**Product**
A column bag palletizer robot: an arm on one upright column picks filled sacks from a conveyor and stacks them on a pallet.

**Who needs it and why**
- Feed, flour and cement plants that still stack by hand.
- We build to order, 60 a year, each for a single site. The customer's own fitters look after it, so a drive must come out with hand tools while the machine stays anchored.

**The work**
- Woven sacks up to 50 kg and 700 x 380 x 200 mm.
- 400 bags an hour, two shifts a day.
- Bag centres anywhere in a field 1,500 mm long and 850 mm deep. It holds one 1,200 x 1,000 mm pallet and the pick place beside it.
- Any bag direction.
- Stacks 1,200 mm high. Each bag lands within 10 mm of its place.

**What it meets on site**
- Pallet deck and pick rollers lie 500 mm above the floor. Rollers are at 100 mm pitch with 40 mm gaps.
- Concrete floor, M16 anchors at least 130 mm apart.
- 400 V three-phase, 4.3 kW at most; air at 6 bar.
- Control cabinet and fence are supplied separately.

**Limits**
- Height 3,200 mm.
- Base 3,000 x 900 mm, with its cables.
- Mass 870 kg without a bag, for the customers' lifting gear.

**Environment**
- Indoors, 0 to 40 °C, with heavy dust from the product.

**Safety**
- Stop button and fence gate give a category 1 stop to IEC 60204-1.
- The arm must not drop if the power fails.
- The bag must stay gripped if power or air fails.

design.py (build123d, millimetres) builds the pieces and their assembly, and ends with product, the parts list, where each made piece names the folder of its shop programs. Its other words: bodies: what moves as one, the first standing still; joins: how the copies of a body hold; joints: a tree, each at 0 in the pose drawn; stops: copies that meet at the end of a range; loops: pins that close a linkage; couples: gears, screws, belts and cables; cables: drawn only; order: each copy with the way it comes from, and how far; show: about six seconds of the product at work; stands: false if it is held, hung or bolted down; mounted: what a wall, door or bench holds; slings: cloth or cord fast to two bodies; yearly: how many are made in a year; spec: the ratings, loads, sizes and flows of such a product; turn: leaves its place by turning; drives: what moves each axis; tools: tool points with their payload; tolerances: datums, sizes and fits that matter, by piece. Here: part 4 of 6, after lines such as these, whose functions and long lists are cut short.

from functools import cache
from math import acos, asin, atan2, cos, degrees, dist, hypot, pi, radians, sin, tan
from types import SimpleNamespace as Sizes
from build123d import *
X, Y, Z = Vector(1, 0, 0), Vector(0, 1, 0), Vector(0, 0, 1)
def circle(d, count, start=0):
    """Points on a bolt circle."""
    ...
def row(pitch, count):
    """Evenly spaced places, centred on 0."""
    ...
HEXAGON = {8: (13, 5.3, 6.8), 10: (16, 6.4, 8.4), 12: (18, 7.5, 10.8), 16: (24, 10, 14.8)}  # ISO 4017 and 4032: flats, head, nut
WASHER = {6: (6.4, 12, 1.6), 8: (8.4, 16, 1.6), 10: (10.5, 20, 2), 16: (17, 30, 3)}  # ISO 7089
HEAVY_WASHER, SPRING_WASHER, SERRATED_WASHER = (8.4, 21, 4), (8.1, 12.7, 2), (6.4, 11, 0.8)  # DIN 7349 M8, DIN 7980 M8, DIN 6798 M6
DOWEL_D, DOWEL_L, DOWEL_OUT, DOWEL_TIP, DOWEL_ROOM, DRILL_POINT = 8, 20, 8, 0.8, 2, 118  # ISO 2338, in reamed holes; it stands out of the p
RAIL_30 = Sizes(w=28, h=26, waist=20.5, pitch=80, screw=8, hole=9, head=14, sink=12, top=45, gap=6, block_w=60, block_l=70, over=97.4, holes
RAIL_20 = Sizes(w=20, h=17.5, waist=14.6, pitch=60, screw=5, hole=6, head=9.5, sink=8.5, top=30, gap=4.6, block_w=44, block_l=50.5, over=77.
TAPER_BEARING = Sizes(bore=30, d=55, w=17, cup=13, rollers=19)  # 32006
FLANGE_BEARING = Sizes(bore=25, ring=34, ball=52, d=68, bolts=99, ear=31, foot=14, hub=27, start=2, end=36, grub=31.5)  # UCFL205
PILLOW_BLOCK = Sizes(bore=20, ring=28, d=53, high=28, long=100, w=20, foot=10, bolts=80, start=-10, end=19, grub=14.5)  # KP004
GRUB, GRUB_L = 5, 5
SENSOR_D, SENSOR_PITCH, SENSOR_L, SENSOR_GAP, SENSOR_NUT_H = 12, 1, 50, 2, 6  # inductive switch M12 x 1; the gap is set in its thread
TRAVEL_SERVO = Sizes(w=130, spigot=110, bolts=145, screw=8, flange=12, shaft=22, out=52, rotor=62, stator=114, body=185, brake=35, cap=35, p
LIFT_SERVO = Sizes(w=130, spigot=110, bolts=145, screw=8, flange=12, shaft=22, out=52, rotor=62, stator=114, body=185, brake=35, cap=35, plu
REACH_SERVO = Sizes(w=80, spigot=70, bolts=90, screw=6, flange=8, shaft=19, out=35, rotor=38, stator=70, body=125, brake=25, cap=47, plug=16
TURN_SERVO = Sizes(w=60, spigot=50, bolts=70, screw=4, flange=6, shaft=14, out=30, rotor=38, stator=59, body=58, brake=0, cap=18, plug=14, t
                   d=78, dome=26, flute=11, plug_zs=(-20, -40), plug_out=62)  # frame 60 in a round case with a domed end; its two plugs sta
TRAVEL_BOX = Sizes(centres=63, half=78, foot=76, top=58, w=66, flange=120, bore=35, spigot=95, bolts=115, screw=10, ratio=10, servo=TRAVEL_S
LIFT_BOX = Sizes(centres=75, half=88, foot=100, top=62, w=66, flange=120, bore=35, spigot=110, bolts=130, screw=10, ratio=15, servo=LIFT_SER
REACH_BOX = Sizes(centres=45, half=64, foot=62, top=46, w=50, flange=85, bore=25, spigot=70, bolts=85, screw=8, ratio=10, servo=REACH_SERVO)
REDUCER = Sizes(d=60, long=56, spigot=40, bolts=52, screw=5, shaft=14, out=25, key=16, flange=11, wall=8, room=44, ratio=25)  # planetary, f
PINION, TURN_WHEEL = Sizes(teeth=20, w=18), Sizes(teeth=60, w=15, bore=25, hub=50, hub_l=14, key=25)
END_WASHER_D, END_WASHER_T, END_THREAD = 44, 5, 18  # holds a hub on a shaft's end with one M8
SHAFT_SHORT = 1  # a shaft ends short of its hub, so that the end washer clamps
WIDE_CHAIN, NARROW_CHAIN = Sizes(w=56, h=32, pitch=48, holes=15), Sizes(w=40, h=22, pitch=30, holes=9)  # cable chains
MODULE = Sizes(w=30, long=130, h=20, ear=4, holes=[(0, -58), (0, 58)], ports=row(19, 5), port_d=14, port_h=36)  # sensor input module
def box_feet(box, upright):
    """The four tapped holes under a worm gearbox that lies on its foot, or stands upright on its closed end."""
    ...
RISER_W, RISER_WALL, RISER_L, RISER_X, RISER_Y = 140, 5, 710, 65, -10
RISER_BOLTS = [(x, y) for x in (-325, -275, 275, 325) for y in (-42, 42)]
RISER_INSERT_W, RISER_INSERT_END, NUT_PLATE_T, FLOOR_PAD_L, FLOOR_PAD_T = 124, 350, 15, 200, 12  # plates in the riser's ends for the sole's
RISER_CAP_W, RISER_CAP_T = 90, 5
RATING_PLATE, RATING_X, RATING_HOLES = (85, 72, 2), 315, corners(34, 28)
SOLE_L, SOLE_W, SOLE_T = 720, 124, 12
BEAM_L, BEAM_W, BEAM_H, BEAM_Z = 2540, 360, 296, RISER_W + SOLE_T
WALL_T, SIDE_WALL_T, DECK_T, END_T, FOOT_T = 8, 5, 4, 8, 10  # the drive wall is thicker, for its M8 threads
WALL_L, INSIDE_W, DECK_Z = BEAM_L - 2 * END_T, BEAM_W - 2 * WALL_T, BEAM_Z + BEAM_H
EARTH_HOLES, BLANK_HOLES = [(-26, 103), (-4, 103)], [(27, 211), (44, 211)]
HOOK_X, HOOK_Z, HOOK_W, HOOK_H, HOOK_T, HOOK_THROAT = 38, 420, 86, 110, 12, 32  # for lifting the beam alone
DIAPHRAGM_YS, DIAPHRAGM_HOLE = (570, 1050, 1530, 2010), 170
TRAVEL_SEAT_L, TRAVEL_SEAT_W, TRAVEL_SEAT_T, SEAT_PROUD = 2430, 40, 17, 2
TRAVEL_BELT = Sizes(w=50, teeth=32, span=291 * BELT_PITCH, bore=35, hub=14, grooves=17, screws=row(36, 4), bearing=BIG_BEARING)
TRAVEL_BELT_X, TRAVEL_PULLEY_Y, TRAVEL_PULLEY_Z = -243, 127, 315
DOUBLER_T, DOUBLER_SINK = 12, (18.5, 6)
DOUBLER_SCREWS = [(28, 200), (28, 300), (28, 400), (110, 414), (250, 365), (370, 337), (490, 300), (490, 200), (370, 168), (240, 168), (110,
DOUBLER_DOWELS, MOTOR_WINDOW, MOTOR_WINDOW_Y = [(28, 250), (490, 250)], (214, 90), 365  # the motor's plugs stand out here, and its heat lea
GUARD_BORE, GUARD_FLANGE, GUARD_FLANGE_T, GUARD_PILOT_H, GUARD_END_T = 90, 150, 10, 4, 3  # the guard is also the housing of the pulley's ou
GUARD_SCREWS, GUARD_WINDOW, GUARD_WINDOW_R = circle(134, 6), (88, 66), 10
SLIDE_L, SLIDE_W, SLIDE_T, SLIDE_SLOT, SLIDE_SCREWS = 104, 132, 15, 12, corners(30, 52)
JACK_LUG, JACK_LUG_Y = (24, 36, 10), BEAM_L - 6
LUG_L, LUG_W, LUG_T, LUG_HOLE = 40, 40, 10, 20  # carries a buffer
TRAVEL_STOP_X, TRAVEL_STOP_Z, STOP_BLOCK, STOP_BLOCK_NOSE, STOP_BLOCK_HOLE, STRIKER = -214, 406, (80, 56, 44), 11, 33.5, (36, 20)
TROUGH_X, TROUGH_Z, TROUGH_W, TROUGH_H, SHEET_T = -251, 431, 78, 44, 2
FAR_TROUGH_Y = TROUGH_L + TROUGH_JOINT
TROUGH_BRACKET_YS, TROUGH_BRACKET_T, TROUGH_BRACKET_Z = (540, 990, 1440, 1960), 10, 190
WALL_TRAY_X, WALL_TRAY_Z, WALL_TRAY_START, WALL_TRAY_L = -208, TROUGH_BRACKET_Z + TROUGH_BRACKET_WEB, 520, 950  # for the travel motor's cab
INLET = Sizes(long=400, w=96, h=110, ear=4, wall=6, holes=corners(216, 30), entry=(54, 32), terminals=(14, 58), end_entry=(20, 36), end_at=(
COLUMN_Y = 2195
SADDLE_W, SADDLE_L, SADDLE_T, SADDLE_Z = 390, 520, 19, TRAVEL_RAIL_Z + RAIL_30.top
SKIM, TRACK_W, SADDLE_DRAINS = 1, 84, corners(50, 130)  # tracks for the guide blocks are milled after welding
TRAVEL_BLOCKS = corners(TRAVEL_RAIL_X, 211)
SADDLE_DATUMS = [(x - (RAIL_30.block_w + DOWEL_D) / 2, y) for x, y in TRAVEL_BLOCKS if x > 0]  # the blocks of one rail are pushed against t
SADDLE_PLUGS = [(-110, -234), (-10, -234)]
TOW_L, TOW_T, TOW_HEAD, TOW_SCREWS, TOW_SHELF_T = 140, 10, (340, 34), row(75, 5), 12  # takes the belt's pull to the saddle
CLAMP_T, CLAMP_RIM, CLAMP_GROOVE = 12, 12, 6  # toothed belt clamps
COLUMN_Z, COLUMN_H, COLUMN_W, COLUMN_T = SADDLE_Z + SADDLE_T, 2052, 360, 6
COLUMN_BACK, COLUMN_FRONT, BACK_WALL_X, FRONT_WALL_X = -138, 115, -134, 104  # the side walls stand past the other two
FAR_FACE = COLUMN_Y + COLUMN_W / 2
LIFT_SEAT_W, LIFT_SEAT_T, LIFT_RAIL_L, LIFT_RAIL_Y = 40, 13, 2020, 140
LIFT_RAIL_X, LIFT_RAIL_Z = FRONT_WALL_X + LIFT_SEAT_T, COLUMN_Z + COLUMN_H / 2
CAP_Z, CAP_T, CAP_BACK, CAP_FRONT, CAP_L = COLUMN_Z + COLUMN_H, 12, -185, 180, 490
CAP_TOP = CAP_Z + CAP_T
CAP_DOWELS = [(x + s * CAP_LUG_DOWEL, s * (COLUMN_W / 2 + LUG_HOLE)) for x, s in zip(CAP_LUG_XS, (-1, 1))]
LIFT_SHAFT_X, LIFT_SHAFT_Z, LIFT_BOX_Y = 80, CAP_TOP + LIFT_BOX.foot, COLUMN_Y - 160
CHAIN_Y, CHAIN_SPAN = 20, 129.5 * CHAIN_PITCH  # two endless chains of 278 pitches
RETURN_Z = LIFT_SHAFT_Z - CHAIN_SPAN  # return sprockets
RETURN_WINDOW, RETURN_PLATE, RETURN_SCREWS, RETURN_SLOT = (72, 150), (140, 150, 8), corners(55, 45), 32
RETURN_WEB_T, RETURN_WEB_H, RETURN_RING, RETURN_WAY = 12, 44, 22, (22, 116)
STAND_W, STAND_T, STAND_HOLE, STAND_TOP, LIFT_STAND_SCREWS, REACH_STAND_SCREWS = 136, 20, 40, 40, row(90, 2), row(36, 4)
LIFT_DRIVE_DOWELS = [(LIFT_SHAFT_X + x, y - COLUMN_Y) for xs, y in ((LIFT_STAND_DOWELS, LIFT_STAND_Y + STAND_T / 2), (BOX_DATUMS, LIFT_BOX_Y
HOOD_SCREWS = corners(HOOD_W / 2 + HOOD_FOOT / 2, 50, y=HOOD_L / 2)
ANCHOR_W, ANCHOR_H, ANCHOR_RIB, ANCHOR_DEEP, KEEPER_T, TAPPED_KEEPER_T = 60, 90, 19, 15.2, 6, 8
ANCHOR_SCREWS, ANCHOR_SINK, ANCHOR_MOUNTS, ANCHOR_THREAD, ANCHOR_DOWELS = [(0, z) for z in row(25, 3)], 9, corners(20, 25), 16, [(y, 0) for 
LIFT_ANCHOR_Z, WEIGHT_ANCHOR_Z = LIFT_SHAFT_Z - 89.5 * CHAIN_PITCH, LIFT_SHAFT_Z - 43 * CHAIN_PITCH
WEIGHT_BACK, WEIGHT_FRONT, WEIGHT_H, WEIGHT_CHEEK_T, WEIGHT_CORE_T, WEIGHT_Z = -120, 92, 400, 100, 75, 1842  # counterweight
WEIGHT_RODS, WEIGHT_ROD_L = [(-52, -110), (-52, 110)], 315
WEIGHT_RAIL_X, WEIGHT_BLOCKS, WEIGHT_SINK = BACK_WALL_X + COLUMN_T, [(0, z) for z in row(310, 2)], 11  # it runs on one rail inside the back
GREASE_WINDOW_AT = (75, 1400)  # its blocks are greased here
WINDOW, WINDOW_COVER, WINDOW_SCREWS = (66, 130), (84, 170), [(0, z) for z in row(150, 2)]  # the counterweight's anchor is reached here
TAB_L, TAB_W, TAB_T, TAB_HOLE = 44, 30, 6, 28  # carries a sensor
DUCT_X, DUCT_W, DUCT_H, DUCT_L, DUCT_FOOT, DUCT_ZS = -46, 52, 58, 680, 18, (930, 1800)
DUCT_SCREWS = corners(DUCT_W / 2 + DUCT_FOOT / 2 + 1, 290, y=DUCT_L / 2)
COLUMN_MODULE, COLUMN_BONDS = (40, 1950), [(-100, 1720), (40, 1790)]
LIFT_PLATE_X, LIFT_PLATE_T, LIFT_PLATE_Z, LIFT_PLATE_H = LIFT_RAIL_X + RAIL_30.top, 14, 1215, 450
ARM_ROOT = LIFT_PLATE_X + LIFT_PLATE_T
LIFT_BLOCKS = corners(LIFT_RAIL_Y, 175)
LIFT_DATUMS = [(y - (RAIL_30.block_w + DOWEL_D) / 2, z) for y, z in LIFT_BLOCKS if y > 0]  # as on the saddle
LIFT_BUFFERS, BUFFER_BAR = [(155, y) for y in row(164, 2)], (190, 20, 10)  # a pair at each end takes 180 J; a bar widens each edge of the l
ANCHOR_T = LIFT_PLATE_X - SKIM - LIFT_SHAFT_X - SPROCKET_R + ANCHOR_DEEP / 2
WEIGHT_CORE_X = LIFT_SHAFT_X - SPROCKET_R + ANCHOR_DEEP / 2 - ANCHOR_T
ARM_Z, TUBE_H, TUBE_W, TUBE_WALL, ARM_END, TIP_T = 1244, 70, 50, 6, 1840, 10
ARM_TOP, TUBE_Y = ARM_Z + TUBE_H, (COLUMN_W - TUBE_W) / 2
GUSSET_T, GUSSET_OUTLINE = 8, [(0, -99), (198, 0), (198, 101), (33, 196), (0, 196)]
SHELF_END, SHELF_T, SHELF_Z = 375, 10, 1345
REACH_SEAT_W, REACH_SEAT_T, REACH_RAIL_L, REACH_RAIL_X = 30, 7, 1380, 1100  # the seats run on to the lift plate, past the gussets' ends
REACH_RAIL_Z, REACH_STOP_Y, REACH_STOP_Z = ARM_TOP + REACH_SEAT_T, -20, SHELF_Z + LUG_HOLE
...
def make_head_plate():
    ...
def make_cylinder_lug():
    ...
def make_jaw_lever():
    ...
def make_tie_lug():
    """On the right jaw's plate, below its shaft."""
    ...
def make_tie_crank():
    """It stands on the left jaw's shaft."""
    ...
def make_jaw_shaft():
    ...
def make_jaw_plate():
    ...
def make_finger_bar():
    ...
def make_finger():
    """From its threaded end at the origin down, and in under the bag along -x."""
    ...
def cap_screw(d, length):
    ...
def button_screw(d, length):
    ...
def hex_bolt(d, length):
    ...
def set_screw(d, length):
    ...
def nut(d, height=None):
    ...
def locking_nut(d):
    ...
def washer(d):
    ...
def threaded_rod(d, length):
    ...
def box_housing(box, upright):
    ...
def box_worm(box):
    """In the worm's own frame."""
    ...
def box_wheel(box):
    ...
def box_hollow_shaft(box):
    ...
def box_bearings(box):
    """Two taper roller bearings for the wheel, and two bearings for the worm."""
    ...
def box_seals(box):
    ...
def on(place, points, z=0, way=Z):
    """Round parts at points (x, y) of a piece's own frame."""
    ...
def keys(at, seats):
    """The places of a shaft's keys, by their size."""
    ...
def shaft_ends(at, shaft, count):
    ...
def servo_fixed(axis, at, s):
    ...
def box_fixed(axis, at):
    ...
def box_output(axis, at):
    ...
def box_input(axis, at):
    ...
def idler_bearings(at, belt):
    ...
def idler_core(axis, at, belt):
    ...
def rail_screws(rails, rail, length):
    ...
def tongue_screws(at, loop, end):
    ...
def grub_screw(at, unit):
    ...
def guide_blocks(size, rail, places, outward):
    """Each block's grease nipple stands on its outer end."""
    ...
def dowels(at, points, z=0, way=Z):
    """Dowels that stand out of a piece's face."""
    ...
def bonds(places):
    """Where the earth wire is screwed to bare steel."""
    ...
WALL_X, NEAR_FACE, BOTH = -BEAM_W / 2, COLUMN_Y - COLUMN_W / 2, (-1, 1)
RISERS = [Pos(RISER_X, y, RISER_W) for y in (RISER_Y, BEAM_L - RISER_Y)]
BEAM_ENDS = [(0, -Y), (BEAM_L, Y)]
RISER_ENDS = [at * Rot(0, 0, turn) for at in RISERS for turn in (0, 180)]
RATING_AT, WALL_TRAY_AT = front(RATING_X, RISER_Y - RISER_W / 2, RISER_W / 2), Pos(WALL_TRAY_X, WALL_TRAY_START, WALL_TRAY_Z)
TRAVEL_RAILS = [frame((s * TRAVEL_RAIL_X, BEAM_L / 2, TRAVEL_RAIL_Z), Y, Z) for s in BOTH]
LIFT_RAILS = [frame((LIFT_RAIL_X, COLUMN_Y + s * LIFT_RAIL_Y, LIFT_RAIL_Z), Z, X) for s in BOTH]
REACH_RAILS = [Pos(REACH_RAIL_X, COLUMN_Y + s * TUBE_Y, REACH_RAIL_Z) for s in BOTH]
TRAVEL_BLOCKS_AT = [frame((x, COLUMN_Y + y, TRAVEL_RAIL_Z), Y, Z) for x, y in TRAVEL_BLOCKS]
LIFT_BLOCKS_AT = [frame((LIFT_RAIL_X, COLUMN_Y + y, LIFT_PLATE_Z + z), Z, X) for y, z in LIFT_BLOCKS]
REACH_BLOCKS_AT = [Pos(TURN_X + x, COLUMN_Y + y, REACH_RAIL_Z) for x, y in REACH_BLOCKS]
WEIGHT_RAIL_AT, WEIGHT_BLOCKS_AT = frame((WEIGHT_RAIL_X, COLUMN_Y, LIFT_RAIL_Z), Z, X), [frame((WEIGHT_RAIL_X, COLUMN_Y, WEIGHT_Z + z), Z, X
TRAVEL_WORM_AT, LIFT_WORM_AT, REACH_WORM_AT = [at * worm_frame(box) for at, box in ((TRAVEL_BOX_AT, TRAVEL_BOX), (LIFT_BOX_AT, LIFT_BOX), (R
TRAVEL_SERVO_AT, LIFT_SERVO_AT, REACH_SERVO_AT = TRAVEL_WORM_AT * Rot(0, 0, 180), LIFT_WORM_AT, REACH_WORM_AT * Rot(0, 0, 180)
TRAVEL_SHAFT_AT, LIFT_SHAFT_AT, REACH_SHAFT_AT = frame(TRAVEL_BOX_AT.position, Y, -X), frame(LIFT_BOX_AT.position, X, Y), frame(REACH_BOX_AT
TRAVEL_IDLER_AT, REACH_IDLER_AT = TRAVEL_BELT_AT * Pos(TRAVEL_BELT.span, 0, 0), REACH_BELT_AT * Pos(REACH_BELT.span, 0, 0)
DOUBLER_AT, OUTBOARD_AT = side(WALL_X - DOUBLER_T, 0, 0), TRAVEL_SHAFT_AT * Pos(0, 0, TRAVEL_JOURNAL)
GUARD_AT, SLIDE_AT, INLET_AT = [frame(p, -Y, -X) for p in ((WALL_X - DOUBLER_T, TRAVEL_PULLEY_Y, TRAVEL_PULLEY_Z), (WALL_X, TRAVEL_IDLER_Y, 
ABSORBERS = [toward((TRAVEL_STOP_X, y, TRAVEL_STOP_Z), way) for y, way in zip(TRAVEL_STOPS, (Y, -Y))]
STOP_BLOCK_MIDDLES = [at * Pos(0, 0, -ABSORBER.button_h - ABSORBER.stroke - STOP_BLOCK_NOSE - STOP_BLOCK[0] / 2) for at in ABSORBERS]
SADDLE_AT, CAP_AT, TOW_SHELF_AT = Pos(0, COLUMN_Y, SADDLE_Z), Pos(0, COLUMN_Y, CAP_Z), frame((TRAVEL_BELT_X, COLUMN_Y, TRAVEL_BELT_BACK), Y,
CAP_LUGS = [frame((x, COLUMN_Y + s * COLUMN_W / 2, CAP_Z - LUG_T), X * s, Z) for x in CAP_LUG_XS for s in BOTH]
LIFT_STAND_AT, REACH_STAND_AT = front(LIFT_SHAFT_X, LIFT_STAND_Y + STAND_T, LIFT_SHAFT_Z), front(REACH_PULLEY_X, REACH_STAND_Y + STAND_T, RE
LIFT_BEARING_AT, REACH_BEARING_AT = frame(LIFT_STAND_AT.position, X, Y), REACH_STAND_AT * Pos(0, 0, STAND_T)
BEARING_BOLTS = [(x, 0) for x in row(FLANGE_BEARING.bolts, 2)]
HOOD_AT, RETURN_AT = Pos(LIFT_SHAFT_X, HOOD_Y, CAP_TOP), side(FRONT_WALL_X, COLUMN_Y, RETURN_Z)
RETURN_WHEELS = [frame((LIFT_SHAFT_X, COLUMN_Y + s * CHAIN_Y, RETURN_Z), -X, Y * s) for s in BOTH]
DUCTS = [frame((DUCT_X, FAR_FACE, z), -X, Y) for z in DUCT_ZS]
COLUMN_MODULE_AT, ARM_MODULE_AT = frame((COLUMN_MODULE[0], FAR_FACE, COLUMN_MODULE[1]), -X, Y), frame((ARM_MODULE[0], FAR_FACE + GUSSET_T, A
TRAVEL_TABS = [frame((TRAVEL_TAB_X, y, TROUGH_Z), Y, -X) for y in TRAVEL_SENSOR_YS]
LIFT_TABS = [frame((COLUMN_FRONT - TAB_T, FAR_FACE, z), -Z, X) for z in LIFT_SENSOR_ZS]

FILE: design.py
REACH_TABS = [frame((x, FAR_FACE - TUBE_W, ARM_TOP - 1.5 * TUBE_WALL - TAB_T), -X, Z) for x in REACH_SENSOR_XS]
TRAVEL_SENSORS = [toward((TOW_X - STRIKER[1] - SENSOR_GAP, y, TROUGH_Z - TAB_HOLE), X) for y in TRAVEL_SENSOR_YS]
LIFT_SENSORS = [toward((FLAG_X - SENSOR_GAP, FAR_FACE + TAB_HOLE, z), X) for z in LIFT_SENSOR_ZS]
REACH_SENSORS = [Pos(x, FAR_FACE - TUBE_W - TAB_HOLE, CARRIAGE_Z - SENSOR_GAP) for x in REACH_SENSOR_XS]
CHEEKS = [frame((0, COLUMN_Y + s * WEIGHT_CORE_T / 2, WEIGHT_Z), X, Y * s) for s in BOTH]
WEIGHT_FRONT_AT, WEIGHT_ANCHOR_AT = side(WEIGHT_CORE_X, COLUMN_Y, WEIGHT_Z), side(WEIGHT_CORE_X + ANCHOR_T, COLUMN_Y, WEIGHT_ANCHOR_Z)
WINDOWS = [side(FRONT_WALL_X, COLUMN_Y, WEIGHT_ANCHOR_Z), frame((BACK_WALL_X, COLUMN_Y + GREASE_WINDOW_AT[0], GREASE_WINDOW_AT[1]), -Y, -X)]
ARM_ANCHOR_AT, ARM_FRONT_AT = frame((LIFT_PLATE_X - SKIM - ANCHOR_T, COLUMN_Y, LIFT_ANCHOR_Z), Y, -X), side(ARM_ROOT, COLUMN_Y, LIFT_ANCHOR_Z)
LIFT_PLATE_AT, CARRIAGE_AT = side(LIFT_PLATE_X, COLUMN_Y, LIFT_PLATE_Z), Pos(TURN_X, COLUMN_Y, CARRIAGE_Z)
REACH_CLAMP_AT = frame((TURN_X, REACH_BELT_Y, REACH_BELT_BACK), X, -Z)
IDLER_CAP_AT, IDLER_NUT_AT = REACH_IDLER_AT * toward((0, 0, -IDLER_FACE), -Z), REACH_IDLER_AT * Pos(0, 0, IDLER_REAR)
GEAR_CASE_AT = frame((TURN_X, COLUMN_Y, CARRIAGE_TOP + GEAR_CASE_H), X, -Z)
REDUCER_AT, PINION_AT = [GEAR_CASE_AT * Pos(-GEAR_CENTRES, 0, 0) * Rot(0, 0, turn) for turn in (180 - TURN_SLEW, 180 / PINION.teeth)]
TURN_SERVO_AT, SPINDLE_AT = REDUCER_AT * Pos(0, 0, -REDUCER.long), Pos(TURN_X, COLUMN_Y, HEAD_TOP)
SPINDLE_END, SHOE_AT = SPINDLE_AT * Pos(0, 0, SPINDLE_H + SHAFT_SHORT), frame((REACH_TOW[0].X - SHOE_HOLES_AT, TRAY_Y, REACH_TOW[0].Z - SHEET_T), -Y, Z)
TAPERS = [SPINDLE_AT * toward((0, 0, LOWER_BEARING + TAPER_BEARING.w), -Z), SPINDLE_AT * Pos(0, 0, UPPER_BEARING)]
HALVES = {"right": Pos(TURN_X, COLUMN_Y, 0), "left": Pos(TURN_X, COLUMN_Y, 0) * Rot(0, 0, 180)}  # the gripper's two like halves
PILLOWS = {name: [half * frame((JAW_X, s * FRAME_Y, JAW_Z), -Z, Y * s) for s in BOTH] for name, half in HALVES.items()}
PILLOW_BOLTS = [(s * JAW_X + x, t * FRAME_Y) for s in BOTH for t in BOTH for x in row(PILLOW_BLOCK.bolts, 2)]
CYLINDERS = {name: half * frame((PIVOT[0], LEVER_Y, PIVOT[1]), (-sin(CYLINDER_TILT), 0, cos(CYLINDER_TILT)), (cos(CYLINDER_TILT), 0, sin(CYLINDER_TILT))) for name, half in HALVES.items()}
LUGS = [half * front(PIVOT[0], LEVER_Y + LEVER_T / 2, PIVOT[1]) for half in HALVES.values()]
VALVE_AT, BAG_SENSOR_AT = frame((TURN_X + VALVE_X, COLUMN_Y, FRAME_TOP), X, -Z), toward((TURN_X - VALVE_X, COLUMN_Y, FRAME_TOP - 35), -Z)

TURN_SENSOR_AT, TIE_START, TIE_END = HALVES["right"] * Pos(*TURN_HOME, TURN_HOME_Z), *[spot(HALVES["right"], *p) for p in TIE_ENDS]
TIE_WAY = (TIE_END - TIE_START).normalized()
TIE_FORKS = [frame(p, Y.cross(way), way) for p, way in ((TIE_START, TIE_WAY), (TIE_END, -TIE_WAY))]
TIE_EYES = {"right": ("Tie lug", front(*(TIE_START + Y * LEVER_T / 2))), "left": ("Tie crank", front(*(TIE_END + Y * LEVER_T / 2)) * Rot(0, 0, TIE_ANGLES[1] - 90))}
BONDS = {"column": [frame((x, FAR_FACE, z), -Z, Y) for x, z in COLUMN_BONDS], "arm": [frame((x, FAR_FACE + GUSSET_T, z), way, Y) for (x, z), way in zip(ARM_BONDS, (Z, X))],
         "carriage": [CARRIAGE_AT * frame((*CARRIAGE_BOND, CARRIAGE_T), Y, Z)]}
DOWELS = {  # by the piece that they are pressed into
    "Doubler": dowels(DOUBLER_AT, DOUBLER_DOWELS, DOUBLER_T), "Saddle": dowels(SADDLE_AT, SADDLE_DATUMS, 0, -Z), "Cap": dowels(CAP_AT, CAP_DOWELS, 0, -Z) + dowels(CAP_AT, LIFT_DRIVE_DOWELS, CAP_T),
    "Weight core": dowels(WEIGHT_ANCHOR_AT, ANCHOR_DOWELS, -ANCHOR_T), "Lift plate": dowels(LIFT_PLATE_AT, LIFT_DATUMS, 0, -Z) + dowels(ARM_ANCHOR_AT, ANCHOR_DOWELS, -ANCHOR_T),
    "Drive shelf": dowels(Pos(0, COLUMN_Y, SHELF_Z), REACH_DRIVE_DOWELS),
    "Carriage plate": dowels(CARRIAGE_AT, CARRIAGE_DATUMS, 0, -Z) + on(CARRIAGE_AT, GEAR_CASE_DOWELS, CARRIAGE_T + GEAR_CASE_DOWEL_OUT - DOWEL_L)}


def fork_pins(*forks):
    heads = [at * toward((0, -FORK_W / 2, 0), -Y) for at in forks]
    return {"Clevis pin": heads, "Pin clip": [head * Pos(0, 0, -FORK_W - 0.33 - PIN_CLIP[2]) for head in heads]}


def jaw(name):
    half, fingers = HALVES[name], [(JAW_X + FINGER_OUT, y) for y in FINGER_YS]
    lever, (tie, tie_at) = half * front(ROD_PIN[0], LEVER_Y + LEVER_T / 2, ROD_PIN[1]), TIE_EYES[name]
    return {
        f"{name} jaw": {
            "Jaw plate": [half * side(JAW_X - JAW_T / 2, 0, JAW_Z)], "Jaw shaft": [half * frame((JAW_X, 0, JAW_Z), -Z, Y)], "Jaw lever": [lever], tie: [tie_at], "Pivot bush": [lever, tie_at],
            "Finger bar": [half * frame((JAW_X + FINGER_OUT, 0, JAW_Z - JAW_H), Y, Z)], "Finger": [half * Pos(x, y, JAW_Z - JAW_H + FINGER_TOP) for x, y in fingers],
            "Finger nut": on(half, fingers, JAW_Z - JAW_H - FINGER_BAR_T, -Z) + on(half, fingers, JAW_Z - JAW_H),
            "Pillow block ring": PILLOWS[name], "Grub screw": [grub_screw(at, PILLOW_BLOCK) for at in PILLOWS[name]]},
        f"{name} barrel": {"Cylinder barrel": [CYLINDERS[name]], "Cylinder switch": [CYLINDERS[name] * Pos(0, 0, CYLINDER_SWITCHES[name])], **fork_pins(CYLINDERS[name])},
        f"{name} rod": {"Cylinder rod": [CYLINDERS[name]], **fork_pins(CYLINDERS[name] * Pos(0, 0, CYLINDER_SHUT))}}


PLACES = {
    "base": {
        "Riser": [at * Pos(0, 0, -RISER_W / 2) for at in RISERS],
        "Riser cap": [at * side(RISER_L / 2, (RISER_W - RISER_CAP_W - RISER_WALL) / 2, -RISER_W / 2) for at in RISERS],
        "Rating plate": [RATING_AT], "Rating screw": on(RATING_AT, RATING_HOLES, RATING_PLATE[2]),
        "Sole": RISERS, "Riser washer": [p for at in RISERS for p in on(at, RISER_BOLTS, SOLE_T)],
        "Riser bolt": [p for at in RISERS for p in on(at, RISER_BOLTS, SOLE_T + WASHER[16][2])],
        "Nut plate": [at * Pos(0, 0, -RISER_WALL - NUT_PLATE_T) for at in RISER_ENDS], "Floor pad": [at * Pos(0, 0, RISER_WALL - RISER_W) for at in RISER_ENDS],
        "Foot": [front(0, 0, BEAM_Z), front(0, BEAM_L + FOOT_T, BEAM_Z)], "End plate": [front(0, END_T, BEAM_Z), front(0, BEAM_L, BEAM_Z)],
        "Lifting hook": [front(HOOK_X, 0, HOOK_Z), front(HOOK_X, BEAM_L + HOOK_T, HOOK_Z)],
        "Washer M8": [toward(Vector(x, y, BEAM_Z + z) + way * FOOT_T, way) for y, way in BEAM_ENDS for x, z in EARTH_HOLES],
        "Earth screw": [toward(Vector(x, y, BEAM_Z + z) + way * (FOOT_T + WASHER[8][2]), way) for y, way in BEAM_ENDS for x, z in EARTH_HOLES],
        "Blanking screw": [toward((x, y, BEAM_Z + z), way) for y, way in BEAM_ENDS for x, z in BLANK_HOLES],
        "Side wall": [side(INSIDE_W / 2, 0, 0)], "Drive wall": [side(WALL_X, 0, 0)],
        "Beam floor": [Pos(0, BEAM_L / 2, BEAM_Z)], "Deck": [Pos(0, BEAM_L / 2, DECK_Z - DECK_T)],
        "Diaphragm": [front(0, y, BEAM_Z + DECK_T) for y in DIAPHRAGM_YS], "Doubler": [DOUBLER_AT],
        "Dowel": DOWELS["Doubler"], "Drive screw": on(DOUBLER_AT, DOUBLER_SCREWS, 0, -Z),
        "Travel seat": TRAVEL_RAILS, "Travel rail": TRAVEL_RAILS, "Rail screw M8": rail_screws(TRAVEL_RAILS, RAIL_30, TRAVEL_SEAT_L),
        **box_fixed("Travel", TRAVEL_BOX_AT), **servo_fixed("Travel", TRAVEL_SERVO_AT, TRAVEL_SERVO),
        "Doubler screw": on(GUARD_AT, circle(TRAVEL_BOX.bolts, 4, 45), -DOUBLER_SINK[1]),
        "Pulley guard": [GUARD_AT], "Guard screw": on(GUARD_AT, GUARD_SCREWS, GUARD_FLANGE_T), "Outboard bearing outer ring": [OUTBOARD_AT],
        "Travel belt": [TRAVEL_BELT_AT],
        "Idler slide": [SLIDE_AT], "Travel axle": [SLIDE_AT * Pos(0, 0, SLIDE_T)],
        "Slide washer": on(SLIDE_AT, SLIDE_SCREWS, SLIDE_T), "Slide screw": on(SLIDE_AT, SLIDE_SCREWS, SLIDE_T + HEAVY_WASHER[2]),
        **idler_core("Travel", TRAVEL_IDLER_AT, TRAVEL_BELT), "Circlip 25": [TRAVEL_IDLER_AT * toward((0, 0, -pulley_width(TRAVEL_BELT) / 2), -Z)],
        "Jack lug": [frame((WALL_X, JACK_LUG_Y - JACK_LUG[2], TRAVEL_PULLEY_Z), -Z, Y)], "Jack screw": [toward((WALL_X - SLIDE_T / 2, JACK_LUG_Y, TRAVEL_PULLEY_Z), Y)],
        "Absorber block": [frame(at.position, Y, way) for at, way in zip(STOP_BLOCK_MIDDLES, (Z, -Z))], "Shock absorber": ABSORBERS, "Shock absorber rod": ABSORBERS,
        "Absorber nut": [at * toward(way * STOP_BLOCK[0] / 2, way) for at in STOP_BLOCK_MIDDLES for way in (Z, -Z)],
        "Sensor tab": TRAVEL_TABS, "Proximity switch": TRAVEL_SENSORS, "Sensor nut": [at * Pos(0, TAB_HOLE, TAB_T) for at in TRAVEL_TABS],
        "Trough bracket": [front(WALL_X, y + TROUGH_BRACKET_T / 2, TROUGH_BRACKET_Z) for y in TROUGH_BRACKET_YS],
        "Trough": [Pos(TROUGH_X, 0, TROUGH_Z)], "Far trough": [Pos(TROUGH_X, FAR_TROUGH_Y, TROUGH_Z)],
        "Tray screw": [Pos(TROUGH_X + s * WIDE_CHAIN.holes, TROUGH_BRACKET_YS[k], TROUGH_Z + SHEET_T) for k in (0, 1, 3) for s in BOTH],
        "Wall tray": [WALL_TRAY_AT], "Wall tray screw": [Pos(WALL_TRAY_X, y, WALL_TRAY_Z + SHEET_T) for y in TROUGH_BRACKET_YS[:3]],
        "Travel cable chain": [TRAVEL_LOOP_AT], "Long chain screw": tongue_screws(TRAVEL_LOOP_AT, TRAVEL_LOOP, 0),
        "Connector box": [INLET_AT], "Connector box terminals": [INLET_AT], "Connector box grommets": [INLET_AT], "Bracket screw": on(INLET_AT, INLET.holes, INLET.ear)},
    "travel shaft": {
        **box_output("Travel", TRAVEL_SHAFT_AT), **keys(TRAVEL_SHAFT_AT, TRAVEL_SHAFT.keys), **shaft_ends(TRAVEL_SHAFT_AT, TRAVEL_SHAFT, 1), "Travel pulley": [TRAVEL_BELT_AT],
        "Outboard bearing inner ring": [OUTBOARD_AT], **{f"Circlip {d}": [TRAVEL_SHAFT_AT * Pos(0, 0, z)] for d, z in TRAVEL_SHAFT.clips.items()}},
    "travel rotor": box_input("Travel", TRAVEL_WORM_AT),
    "travel idler": {"Travel idler": [TRAVEL_IDLER_AT], "Travel bearing outer ring": idler_bearings(TRAVEL_IDLER_AT, TRAVEL_BELT)},
    "column": {
        **guide_blocks(30, RAIL_30, TRAVEL_BLOCKS_AT, [y for _, y in TRAVEL_BLOCKS]),
        "Saddle": [SADDLE_AT], "Spring washer": on(SADDLE_AT, block_holes(RAIL_30, TRAVEL_BLOCKS), SADDLE_T), "Saddle screw": on(SADDLE_AT, block_holes(RAIL_30, TRAVEL_BLOCKS), SADDLE_T + SPRING_WASHER[2]),
        "Blanking screw": on(SADDLE_AT, SADDLE_PLUGS, SADDLE_T), "Dowel": DOWELS["Saddle"] + DOWELS["Cap"], "Striker": [side(TOW_X - STRIKER[1], COLUMN_Y, TRAVEL_STOP_Z)],
        "Tow plate": [side(TOW_X, COLUMN_Y, TOW_Z)], "Tow screw": [toward((TOW_X, COLUMN_Y + y, SADDLE_Z + SADDLE_T / 2), -X) for y in TOW_SCREWS],
        "Tow shelf": [TOW_SHELF_AT], "Travel clamp": [TOW_SHELF_AT], "Travel clamp screw": on(TOW_SHELF_AT, clamp_holes(TRAVEL_BELT), -CLAMP_T, -Z),
        "Column near wall": [front((COLUMN_BACK + COLUMN_FRONT) / 2, NEAR_FACE + COLUMN_T, LIFT_RAIL_Z)], "Column far wall": [front(0, FAR_FACE, 0)],
        "Column back wall": [side(BACK_WALL_X, COLUMN_Y, COLUMN_Z)], "Column front wall": [side(FRONT_WALL_X - COLUMN_T, COLUMN_Y, COLUMN_Z)],
        "Lift seat": LIFT_RAILS, "Lift rail": LIFT_RAILS, "Rail screw M8": rail_screws(LIFT_RAILS, RAIL_30, LIFT_RAIL_L),
        "Weight rail": [WEIGHT_RAIL_AT], "Weight rail screw": on(WEIGHT_RAIL_AT, rail_holes(RAIL_30, LIFT_RAIL_L), -COLUMN_T, -Z),
        "Cap lug": CAP_LUGS, "Cap": [CAP_AT], "Cable bush": [Pos(DUCT_X + COLUMNS[0], FAR_FACE + DUCT_H / 2, CAP_TOP)], "Cap bolt": [at * toward((0, LUG_HOLE, 0), -Z) for at in CAP_LUGS],
        **box_fixed("Lift", LIFT_BOX_AT), **servo_fixed("Lift", LIFT_SERVO_AT, LIFT_SERVO),
        "Gearbox screw M10": [toward(spot(LIFT_BOX_AT, *p) - Z * CAP_T, -Z) for p in box_feet(LIFT_BOX, False)],
        "Lift stand": [LIFT_STAND_AT], "Stand screw": [LIFT_STAND_AT * toward((x, -LIFT_BOX.foot - CAP_T, STAND_T / 2), -Y) for x in LIFT_STAND_SCREWS],
        "Flange bearing": [LIFT_BEARING_AT], "Bearing bolt": on(LIFT_BEARING_AT, BEARING_BOLTS, FLANGE_BEARING.foot),
        "Sprocket hood": [HOOD_AT], "Tray screw": on(HOOD_AT, HOOD_SCREWS, SHEET_T),
        "Lift chains": [frame((LIFT_SHAFT_X, COLUMN_Y, LIFT_SHAFT_Z), -Z, -Y)],
        "Return plate": [RETURN_AT], "Return web": [front(LIFT_SHAFT_X, COLUMN_Y + RETURN_WEB_T / 2, RETURN_Z)], "Return axle": [toward((LIFT_SHAFT_X, COLUMN_Y, RETURN_Z), Y)],
        "Return sprocket ring": RETURN_WHEELS, "Circlip 20": [at * Pos(0, 0, RETURN_WEB_T / 2 + RETURN_RING - CHAIN_Y) for at in RETURN_WHEELS],
        "Washer M6": on(RETURN_AT, RETURN_SCREWS, RETURN_PLATE[2]), "Return screw": on(RETURN_AT, RETURN_SCREWS, RETURN_PLATE[2] + WASHER[6][2]),
        "Lift buffer": on(SADDLE_AT, LIFT_BUFFERS, SADDLE_T) + on(CAP_AT, LIFT_BUFFERS, 0, -Z), **bonds(BONDS["column"]),
        "Sensor tab": LIFT_TABS, "Proximity switch": LIFT_SENSORS, "Sensor nut": [at * Pos(0, TAB_HOLE, TAB_T) for at in LIFT_TABS],
        "Cable duct": DUCTS, "Duct screw": [p for at in DUCTS for p in on(at, DUCT_SCREWS, SHEET_T)],
        "Window cover": WINDOWS, "Window screw": [p for at in WINDOWS for p in on(at, WINDOW_SCREWS, SHEET_T)],
        "Input module": [COLUMN_MODULE_AT], "Module screw": on(COLUMN_MODULE_AT, MODULE.holes, MODULE.ear),
        "Travel tow bracket": [TRAVEL_BRACKET_AT], "Bracket screw": on(TRAVEL_BRACKET_AT, FOOT_HOLES, BRACKET_T),
        "Lift cable chain": [LIFT_LOOP_AT], "Chain screw": tongue_screws(TRAVEL_LOOP_AT, TRAVEL_LOOP, 1) + tongue_screws(LIFT_LOOP_AT, LIFT_LOOP, 0)},
    "lift shaft": {
        **box_output("Lift", LIFT_SHAFT_AT), **keys(LIFT_SHAFT_AT, LIFT_SHAFT.keys), **shaft_ends(LIFT_SHAFT_AT, LIFT_SHAFT, 1),
        "Lift sprocket": [LIFT_SHAFT_AT * frame((0, 0, LIFT_OUT + s * CHAIN_Y), X, Z * -s) for s in BOTH],
        "Circlip 35": [LIFT_SHAFT_AT * Pos(0, 0, LIFT_OUT + SPROCKET_L)],
        "Flange bearing ring": [LIFT_BEARING_AT * Rot(0, 0, -90)], "Grub screw": [grub_screw(LIFT_BEARING_AT * Rot(0, 0, -90), FLANGE_BEARING)]},
    "lift rotor": box_input("Lift", LIFT_WORM_AT),
    "near return": {"Return sprocket": RETURN_WHEELS[:1]},
    "far return": {"Return sprocket": RETURN_WHEELS[1:]},
    "counterweight": {
        "Weight core": [front(0, COLUMN_Y + WEIGHT_CORE_T / 2, WEIGHT_Z)], "Weight cheek": CHEEKS,
        "Weight rod": on(front(0, COLUMN_Y, WEIGHT_Z), WEIGHT_RODS, WEIGHT_ROD_L / 2), "Weight nut": [p for at in CHEEKS for p in on(at, WEIGHT_RODS, WEIGHT_CHEEK_T)],
        **guide_blocks(30, RAIL_30, WEIGHT_BLOCKS_AT, [z for _, z in WEIGHT_BLOCKS]),
        "Weight screw": on(WEIGHT_FRONT_AT, block_holes(RAIL_30, WEIGHT_BLOCKS), -WEIGHT_SINK), "Dowel": DOWELS["Weight core"],
        "Chain anchor": [WEIGHT_ANCHOR_AT], "Chain keeper": [WEIGHT_ANCHOR_AT], "Anchor screw": on(WEIGHT_ANCHOR_AT, ANCHOR_SCREWS, KEEPER_T)},
    "arm": {
        **guide_blocks(30, RAIL_30, LIFT_BLOCKS_AT, [z for _, z in LIFT_BLOCKS]),

        "Lift plate": [LIFT_PLATE_AT], "Spring washer": on(LIFT_PLATE_AT, block_holes(RAIL_30, LIFT_BLOCKS), LIFT_PLATE_T),
        "Lift plate screw": on(LIFT_PLATE_AT, block_holes(RAIL_30, LIFT_BLOCKS), LIFT_PLATE_T + SPRING_WASHER[2]), "Dowel": DOWELS["Lift plate"] + DOWELS["Drive shelf"],
        "Buffer bar": [frame((LIFT_PLATE_X - SKIM - BUFFER_BAR[1] / 2, COLUMN_Y, LIFT_PLATE_Z + s * LIFT_PLATE_H / 2), Y, Z * -s) for s in BOTH], **bonds(BONDS["arm"]),
        "Chain anchor": [ARM_ANCHOR_AT], "Tapped keeper": [ARM_ANCHOR_AT], "Keeper screw": on(ARM_ANCHOR_AT, ANCHOR_SCREWS, ANCHOR_SINK - ANCHOR_T, -Z),
        "Washer M8": on(ARM_FRONT_AT, ANCHOR_MOUNTS), "Arm anchor screw": on(ARM_FRONT_AT, ANCHOR_MOUNTS, WASHER[8][2]),
        "Near gusset": [front(LIFT_PLATE_X, NEAR_FACE, ARM_Z)], "Far gusset": [front(LIFT_PLATE_X, FAR_FACE + GUSSET_T, ARM_Z)],
        "Arm rib": [front(ARM_ROOT, COLUMN_Y + s * LIFT_RAIL_Y + GUSSET_T / 2, ARM_Z) for s in BOTH],
        "Arm tube": [Pos(ARM_ROOT, COLUMN_Y + s * TUBE_Y, ARM_Z + TUBE_H / 2) for s in BOTH], "Arm tip plate": [side(ARM_END, COLUMN_Y, ARM_Z)],
        "Drive shelf": [Pos(0, COLUMN_Y, SHELF_Z - SHELF_T)],
        "Reach seat": REACH_RAILS, "Reach rail": REACH_RAILS, "Rail screw M5": rail_screws(REACH_RAILS, RAIL_20, REACH_RAIL_L),
        **box_fixed("Reach", REACH_BOX_AT), **servo_fixed("Reach", REACH_SERVO_AT, REACH_SERVO),
        "Gearbox screw M8": [toward(spot(REACH_BOX_AT, *p) - Z * SHELF_T, -Z) for p in box_feet(REACH_BOX, True)],
        "Reach stand": [REACH_STAND_AT], "Stand screw": [REACH_STAND_AT * toward((x, -REACH_BOX.half - SHELF_T, STAND_T / 2), -Y) for x in REACH_STAND_SCREWS],
        "Flange bearing": [REACH_BEARING_AT], "Bearing bolt": on(REACH_BEARING_AT, BEARING_BOLTS, FLANGE_BEARING.foot),
        "Reach belt": [REACH_BELT_AT],
        "Idler bracket": [front(REACH_IDLER_X, REACH_BELT_Y + IDLER_REAR, REACH_PULLEY_Z)], "Reach axle": [REACH_IDLER_AT], "Tension screw": [REACH_IDLER_AT * toward((IDLER_BACK, 0, TENSION_AT), X)],
        "Axle washer": [IDLER_NUT_AT], "Axle nut": [IDLER_NUT_AT * Pos(0, 0, WASHER[STUB_THREAD][2])], **idler_core("Reach", REACH_IDLER_AT, REACH_BELT), "Idler cap": [IDLER_CAP_AT],
        "Idler washer": [IDLER_CAP_AT * Pos(0, 0, STUB_RING_L + IDLER_CAP_T)], "Idler bolt": [IDLER_CAP_AT * Pos(0, 0, STUB_RING_L + IDLER_CAP_T + WASHER[IDLER_BOLT][2])],
        "Buffer lug": [side(SHELF_END - LUG_T, COLUMN_Y + REACH_STOP_Y, SHELF_Z)],
        "Buffer": [toward((x, COLUMN_Y + REACH_STOP_Y, REACH_STOP_Z), way) for x, way in ((SHELF_END, X), (ARM_END, -X))],
        "Sensor tab": REACH_TABS, "Proximity switch": REACH_SENSORS, "Sensor nut": [at * Pos(0, TAB_HOLE, TAB_T) for at in REACH_TABS],
        "Tray post": [side(x - POST_T / 2, FAR_FACE, TRAY_Z) for x in POST_XS], "Arm tray": [frame((TRAY_START, TRAY_Y, TRAY_Z), -Y, Z)],
        "Tray screw": [Pos(x, TRAY_Y + s * NARROW_CHAIN.holes, TRAY_Z + SHEET_T) for x in POST_XS[::2] for s in BOTH],
        "Input module": [ARM_MODULE_AT], "Module screw": on(ARM_MODULE_AT, MODULE.holes, MODULE.ear),
        "Lift tow bracket": [LIFT_BRACKET_AT], "Bracket screw": on(LIFT_BRACKET_AT, FLAG_HOLES, BRACKET_T), "Chain screw": tongue_screws(LIFT_LOOP_AT, LIFT_LOOP, 1),
        "Reach cable chain": [REACH_LOOP_AT], "Long chain screw": tongue_screws(REACH_LOOP_AT, REACH_LOOP, 0)},
    "reach shaft": {
        **box_output("Reach", REACH_SHAFT_AT), **keys(REACH_SHAFT_AT, REACH_SHAFT.keys), **shaft_ends(REACH_SHAFT_AT, REACH_SHAFT, 2), "Reach pulley": [REACH_BELT_AT],
        "Flange bearing ring": [REACH_BEARING_AT * Rot(0, 0, 90)], "Grub screw": [grub_screw(REACH_BEARING_AT * Rot(0, 0, 90), FLANGE_BEARING)]},
    "reach rotor": box_input("Reach", REACH_WORM_AT),
    "reach idler": {"Reach idler": [REACH_IDLER_AT], "Reach bearing outer ring": idler_bearings(REACH_IDLER_AT, REACH_BELT)},
    "carriage": {
        **guide_blocks(20, RAIL_20, REACH_BLOCKS_AT, [x for x, _ in REACH_BLOCKS]),
        "Carriage plate": [CARRIAGE_AT], "Cable bush": on(CARRIAGE_AT, [HOSE_AT], CARRIAGE_T), "Carriage screw": on(CARRIAGE_AT, block_holes(RAIL_20, REACH_BLOCKS), CARRIAGE_T),
        "Dowel": DOWELS["Carriage plate"], **bonds(BONDS["carriage"]),
        "Home flag": on(TURN_SENSOR_AT, [(0, 0)], SENSOR_GAP + HEXAGON[TURN_FLAG][1], -Z), "Flag nut": on(CARRIAGE_AT, [TURN_HOME], 0, -Z),
        "Clamp pad": [Pos(TURN_X, REACH_BELT_Y, CARRIAGE_TOP)], "Reach clamp": [REACH_CLAMP_AT], "Reach clamp screw": on(REACH_CLAMP_AT, clamp_holes(REACH_BELT), -CLAMP_T, -Z),
        "Gear case": [GEAR_CASE_AT], "Gear case screw": on(GEAR_CASE_AT, GEAR_CASE_SCREWS, 0, -Z), "Grease plug": on(GEAR_CASE_AT, [(0, 0)], 0, -Z),
        "Turn reducer case": [REDUCER_AT], "Reducer screw": on(GEAR_CASE_AT * Pos(-GEAR_CENTRES, 0, 0), REDUCER_SCREWS, GEAR_CASE_LID), **servo_fixed("Turn", TURN_SERVO_AT, TURN_SERVO),
        "Spindle housing": [SPINDLE_AT], "Flange screw": on(CARRIAGE_AT, FLANGE_SCREWS, -FLANGE_T, -Z), "Taper bearing cup": TAPERS, "Spindle seal": [SPINDLE_AT * Pos(0, 0, FLANGE_T + HOUSING_GAP)],
        "Reach tow bracket": [REACH_BRACKET_AT], "Bracket screw": on(REACH_BRACKET_AT, STALK_HOLES, BRACKET_T), "Chain shoe": [SHOE_AT], "Shoe screw": tongue_screws(REACH_LOOP_AT, REACH_LOOP, 1)},
    "turn rotor": {"Turn reducer sun": [REDUCER_AT], "Turn servo rotor": [TURN_SERVO_AT]},
    "turn pinion": {"Turn reducer carrier": [PINION_AT], "Turn pinion": [PINION_AT]},
    "gripper": {
        "Spindle": [SPINDLE_AT], "Taper bearing cone": TAPERS, "Spindle locknut": [SPINDLE_AT * Pos(0, 0, UPPER_BEARING + TAPER_BEARING.w)],
        **keys(SPINDLE_AT, [SPINDLE_KEY]), "Turn wheel": [SPINDLE_AT * Pos(0, 0, WHEEL_SEAT)], "End washer": [SPINDLE_END], "End screw": [SPINDLE_END * Pos(0, 0, END_WASHER_T)],
        "Head plate": [SPINDLE_AT * Pos(0, 0, -HEAD_T)], "Cable bush": [SPINDLE_AT * Pos(*HEAD_BUSH)], "Flange screw": on(SPINDLE_AT, FLANGE_SCREWS, -HEAD_T, -Z),
        "Frame tube": [half * Pos(0, FRAME_Y, FRAME_Z + FRAME_TUBE / 2) for half in HALVES.values()],
        "Frame end": [half * side(FRAME_L / 2 - FRAME_END_T, 0, FRAME_Z + FRAME_TUBE / 2) for half in HALVES.values()],
        "Cylinder lug": LUGS, "Pivot bush": LUGS, "Pillow block": PILLOWS["right"] + PILLOWS["left"],
        "Tube sleeve": on(HALVES["right"], PILLOW_BOLTS, FRAME_Z + FRAME_WALL), "Pillow bolt": on(HALVES["right"], PILLOW_BOLTS, FRAME_TOP), "Pillow nut": on(HALVES["right"], PILLOW_BOLTS, FRAME_Z - PILLOW_BLOCK.foot, -Z),
        "Valve terminal": [VALVE_AT], "Valve screw": on(VALVE_AT, VALVE.holes, VALVE.h),
        "Bag sensor": [BAG_SENSOR_AT], "Proximity switch": [TURN_SENSOR_AT], "Sensor nut": on(HALVES["right"], [(-VALVE_X, 0), TURN_HOME], FRAME_TOP, -Z)},
    **jaw("right"), **jaw("left"),
    "tie rod": {
        "Tie rod": [toward((TIE_START + TIE_END + TIE_WAY * TIE_ROD_L) / 2, TIE_WAY)], "Tie fork": TIE_FORKS, "Tie nut": [at * Pos(0, 0, TIE_FORK_L) for at in TIE_FORKS], **fork_pins(*TIE_FORKS)}}


def copies(name, shape):
    return [at * shape for body in PLACES.values() for at in body.get(name, [])]


def placed(name, *bodies):
    """The copies of a piece on these bodies, or on all: their names and places."""
    every = [(body, at) for body, pieces in PLACES.items() for at in pieces.get(name, [])]
    return {f"{name}-{k}": at for k, (body, at) in enumerate(every, 1) if body in bodies or not bodies}


def of(name, *bodies):
    return list(placed(name, *bodies))


# Screws are class 8.8 or better. Those on the shafts and the moving links go in with threadlocker, which is not listed as a join
FASTENERS = {
    "Riser bolt": ("ISO4017", 16, 40), "Riser washer": ("ISO7089", 16), "Rating screw": ("ISO7380", 4, 8),
    "Earth screw": ("ISO4017", 8, 10), "Blanking screw": ("ISO7380", 6, 8), "Bond screw": ("ISO7380", 6, 8), "Guard screw": ("ISO4762", 8, 20), "Drive screw": ("ISO4762", 8, 20),
    "Washer M6": ("ISO7089", 6), "Washer M8": ("ISO7089", 8),
    "Rail screw M8": ("ISO4762", 8, 25), "Rail screw M5": ("ISO4762", 5, 16),
    "Motor screw M8": ("ISO4762", 8, 25), "Motor screw M6": ("ISO4762", 6, 20), "Motor screw M4": ("ISO4762", 4, 16),
    "Doubler screw": ("ISO7380", 10, 20), "Gearbox screw M10": ("ISO4762", 10, 25), "Gearbox screw M8": ("ISO4762", 8, 20), "End screw": ("ISO4762", 8, 20),
    "Slide screw": ("ISO4762", 8, 30), "Jack screw": ("ISO4762", 8, 40), "Tension screw": ("ISO4762", 6, 45),
    "Axle washer": ("ISO7089", STUB_THREAD), "Axle nut": ("ISO4032", STUB_THREAD), "Idler washer": ("ISO7089", IDLER_BOLT), "Idler bolt": ("ISO4017", IDLER_BOLT, 25),
    "Tray screw": ("ISO7380", 5, 10), "Wall tray screw": ("ISO7380", 5, 10), "Duct screw": ("ISO7380", 5, 8), "Chain screw": ("ISO7380", 5, 8), "Long chain screw": ("ISO7380", 5, 12),
    "Bracket screw": ("ISO4762", 6, 12), "Module screw": ("ISO4762", 4, 10), "Valve screw": ("ISO4762", 4, 55),
    "Saddle screw": ("ISO4762", 8, 30), "Tow screw": ("ISO4762", 10, 30), "Travel clamp screw": ("ISO4762", 5, 20),
    "Cap bolt": ("ISO4017", 10, 20), "Stand screw": ("ISO4762", 8, 25), "Bearing bolt": ("ISO4017", 12, 30), "Grub screw": ("ISO4026", GRUB, GRUB_L),
    "Return screw": ("ISO4762", 6, 16), "Weight rod": ("ROD", 16, WEIGHT_ROD_L), "Weight nut": ("ISO4032", 16), "Weight screw": ("ISO4762", 8, 80), "Weight rail screw": ("ISO4762", 8, 16),
    "Anchor screw": ("ISO4762", 8, 60), "Keeper screw": ("ISO4762", 8, 40), "Arm anchor screw": ("ISO4762", 8, 30), "Window screw": ("ISO7380", 5, 8), "Lift plate screw": ("ISO4762", 8, 25),
    "Carriage screw": ("ISO4762", 5, 16), "Reach clamp screw": ("ISO4762", 5, 35), "Flange screw": ("ISO4762", 8, 20),
    "Reducer screw": ("ISO7380", 5, 12), "Gear case screw": ("ISO4762", 5, 35), "Shoe screw": ("ISO7380", 5, 10),
    "Pillow bolt": ("ISO4762", 8, 65), "Pillow nut": ("ISO7040", 8), "Finger nut": ("ISO4032", FINGER_D),
    "Home flag": ("ISO4017", TURN_FLAG, 120), "Flag nut": ("ISO4032", TURN_FLAG), "Tie rod": ("ROD", TIE_D, TIE_ROD_L), "Tie nut": ("ISO4032", TIE_D)}


def fastener(name):
    standard, *size = FASTENERS[name]
    return {"ISO4762": cap_screw, "ISO7380": button_screw, "ISO4017": hex_bolt, "ISO4026": set_screw, "ISO4032": nut, "ISO7040": locking_nut, "ISO7089": washer, "ROD": threaded_rod}[standard](*size)


if __name__ == "__main__":
    assembly = Compound(children=[
        *copies("Riser", make_riser()),  # Riser
        *copies("Riser cap", make_riser_cap()),  # Riser cap
        *copies("Nut plate", make_nut_plate()),  # Nut plate
        *copies("Floor pad", make_floor_pad()),  # Floor pad
        *copies("Rating plate", make_rating_plate()),  # Rating plate
        *copies("Sole", make_sole()),  # Sole
        *copies("Foot", make_foot()),  # Foot
        *copies("End plate", make_end_plate()),  # End plate
        *copies("Lifting hook", make_lifting_hook()),  # Lifting hook
        *copies("Side wall", make_side_wall()),  # Side wall
        *copies("Drive wall", make_drive_wall()),  # Drive wall
        *copies("Beam floor", make_beam_floor()),  # Beam floor
        *copies("Deck", make_deck()),  # Deck
        *copies("Diaphragm", make_diaphragm()),  # Diaphragm
        *copies("Doubler", make_doubler()),  # Doubler
        *copies("Absorber block", make_absorber_block()),  # Absorber block
        *copies("Travel seat", make_travel_seat()),  # Travel seat
        *copies("Pulley guard", make_pulley_guard()),  # Pulley guard
        *copies("Idler slide", make_idler_slide()),  # Idler slide
        *copies("Travel axle", make_travel_axle()),  # Travel axle
        *copies("Jack lug", make_jack_lug()),  # Jack lug
        *copies("Buffer lug", make_buffer_lug()),  # Buffer lug
        *copies("Trough bracket", make_trough_bracket()),  # Trough bracket
        *copies("Trough", make_trough()),  # Trough
        *copies("Far trough", make_far_trough()),  # Far trough
        *copies("Wall tray", make_wall_tray()),  # Wall tray
        *copies("Travel shaft", make_travel_shaft()),  # Travel shaft
        *copies("End washer", make_end_washer()),  # End washer
        *copies("Saddle", make_saddle()),  # Saddle
        *copies("Tow plate", make_tow_plate()),  # Tow plate
        *copies("Striker", make_striker()),  # Striker
        *copies("Tow shelf", make_tow_shelf()),  # Tow shelf
        *copies("Travel clamp", make_travel_clamp()),  # Travel clamp
        *copies("Column near wall", make_column_near_wall()),  # Column near wall
        *copies("Column far wall", make_column_far_wall()),  # Column far wall
        *copies("Column back wall", make_column_back_wall()),  # Column back wall
        *copies("Column front wall", make_column_front_wall()),  # Column front wall
        *copies("Lift seat", make_lift_seat()),  # Lift seat
        *copies("Cap lug", make_cap_lug()),  # Cap lug
        *copies("Cap", make_cap()),  # Cap
        *copies("Lift stand", make_lift_stand()),  # Lift stand
        *copies("Sprocket hood", make_sprocket_hood()),  # Sprocket hood
        *copies("Return plate", make_return_plate()),  # Return plate
        *copies("Return web", make_return_web()),  # Return web
        *copies("Return axle", make_return_axle()),  # Return axle
        *copies("Sensor tab", make_sensor_tab()),  # Sensor tab
        *copies("Cable duct", make_cable_duct()),  # Cable duct
        *copies("Travel tow bracket", make_travel_tow_bracket()),  # Travel tow bracket
        *copies("Lift shaft", make_lift_shaft()),  # Lift shaft
        *copies("Weight core", make_weight_core()),  # Weight core
        *copies("Weight cheek", make_weight_cheek()),  # Weight cheek
        *copies("Chain anchor", make_chain_anchor()),  # Chain anchor
        *copies("Chain keeper", make_chain_keeper()),  # Chain keeper
        *copies("Lift plate", make_lift_plate()),  # Lift plate
        *copies("Buffer bar", make_buffer_bar()),  # Buffer bar
        *copies("Near gusset", make_near_gusset()),  # Near gusset
        *copies("Far gusset", make_far_gusset()),  # Far gusset
        *copies("Arm rib", make_arm_rib()),  # Arm rib
        *copies("Arm tube", make_arm_tube()),  # Arm tube
        *copies("Arm tip plate", make_arm_tip_plate()),  # Arm tip plate
        *copies("Drive shelf", make_drive_shelf()),  # Drive shelf
        *copies("Reach seat", make_reach_seat()),  # Reach seat
        *copies("Reach stand", make_reach_stand()),  # Reach stand
        *copies("Idler bracket", make_idler_bracket()),  # Idler bracket
        *copies("Reach axle", make_reach_axle()),  # Reach axle
        *copies("Tray post", make_tray_post()),  # Tray post
        *copies("Arm tray", make_arm_tray()),  # Arm tray
        *copies("Lift tow bracket", make_lift_tow_bracket()),  # Lift tow bracket
        *copies("Reach shaft", make_reach_shaft()),  # Reach shaft
        *copies("Carriage plate", make_carriage_plate()),  # Carriage plate
        *copies("Clamp pad", make_clamp_pad()),  # Clamp pad
        *copies("Reach clamp", make_reach_clamp()),  # Reach clamp
        *copies("Spindle housing", make_spindle_housing()),  # Spindle housing
        *copies("Reach tow bracket", make_reach_tow_bracket()),  # Reach tow bracket
        *copies("Spindle", make_spindle()),  # Spindle
        *copies("Head plate", make_head_plate()),  # Head plate
        *copies("Frame tube", make_frame_tube()),  # Frame tube
        *copies("Frame end", make_frame_end()),  # Frame end
        *copies("Cylinder lug", make_cylinder_lug()),  # Cylinder lug
        *copies("Jaw plate", make_jaw_plate()),  # Jaw plate
        *copies("Jaw shaft", make_jaw_shaft()),  # Jaw shaft
        *copies("Jaw lever", make_jaw_lever()),  # Jaw lever
        *copies("Tie lug", make_tie_lug()),  # Tie lug
        *copies("Tie crank", make_tie_crank()),  # Tie crank
        *copies("Finger bar", make_finger_bar()),  # Finger bar
        *copies("Finger", make_finger()),  # Finger
        *copies("Window cover", make_window_cover()),  # Window cover

        *copies("Tapped keeper", make_tapped_keeper()),  # Tapped keeper
        *copies("Travel spacer", make_travel_spacer()),  # Travel spacer
        *copies("Reach spacer", make_reach_spacer()),  # Reach spacer
        *copies("Idler cap", make_idler_cap()),  # Idler cap
        *copies("Gear case", make_gear_case()),  # Gear case
        *copies("Chain shoe", make_chain_shoe()),  # Chain shoe
        *copies("Travel gearbox housing", box_housing(TRAVEL_BOX, False)),  # Travel gearbox housing
        *copies("Travel gearbox bearings", box_bearings(TRAVEL_BOX)),  # Travel gearbox bearings
        *copies("Travel gearbox seals", box_seals(TRAVEL_BOX)),  # Travel gearbox seals
        *copies("Travel gearbox worm", box_worm(TRAVEL_BOX)),  # Travel gearbox worm
        *copies("Travel gearbox wheel", box_wheel(TRAVEL_BOX)),  # Travel gearbox wheel
        *copies("Travel gearbox hollow shaft", box_hollow_shaft(TRAVEL_BOX)),  # Travel gearbox hollow shaft
        *copies("Lift gearbox housing", box_housing(LIFT_BOX, False)),  # Lift gearbox housing
        *copies("Lift gearbox bearings", box_bearings(LIFT_BOX)),  # Lift gearbox bearings
        *copies("Lift gearbox seals", box_seals(LIFT_BOX)),  # Lift gearbox seals
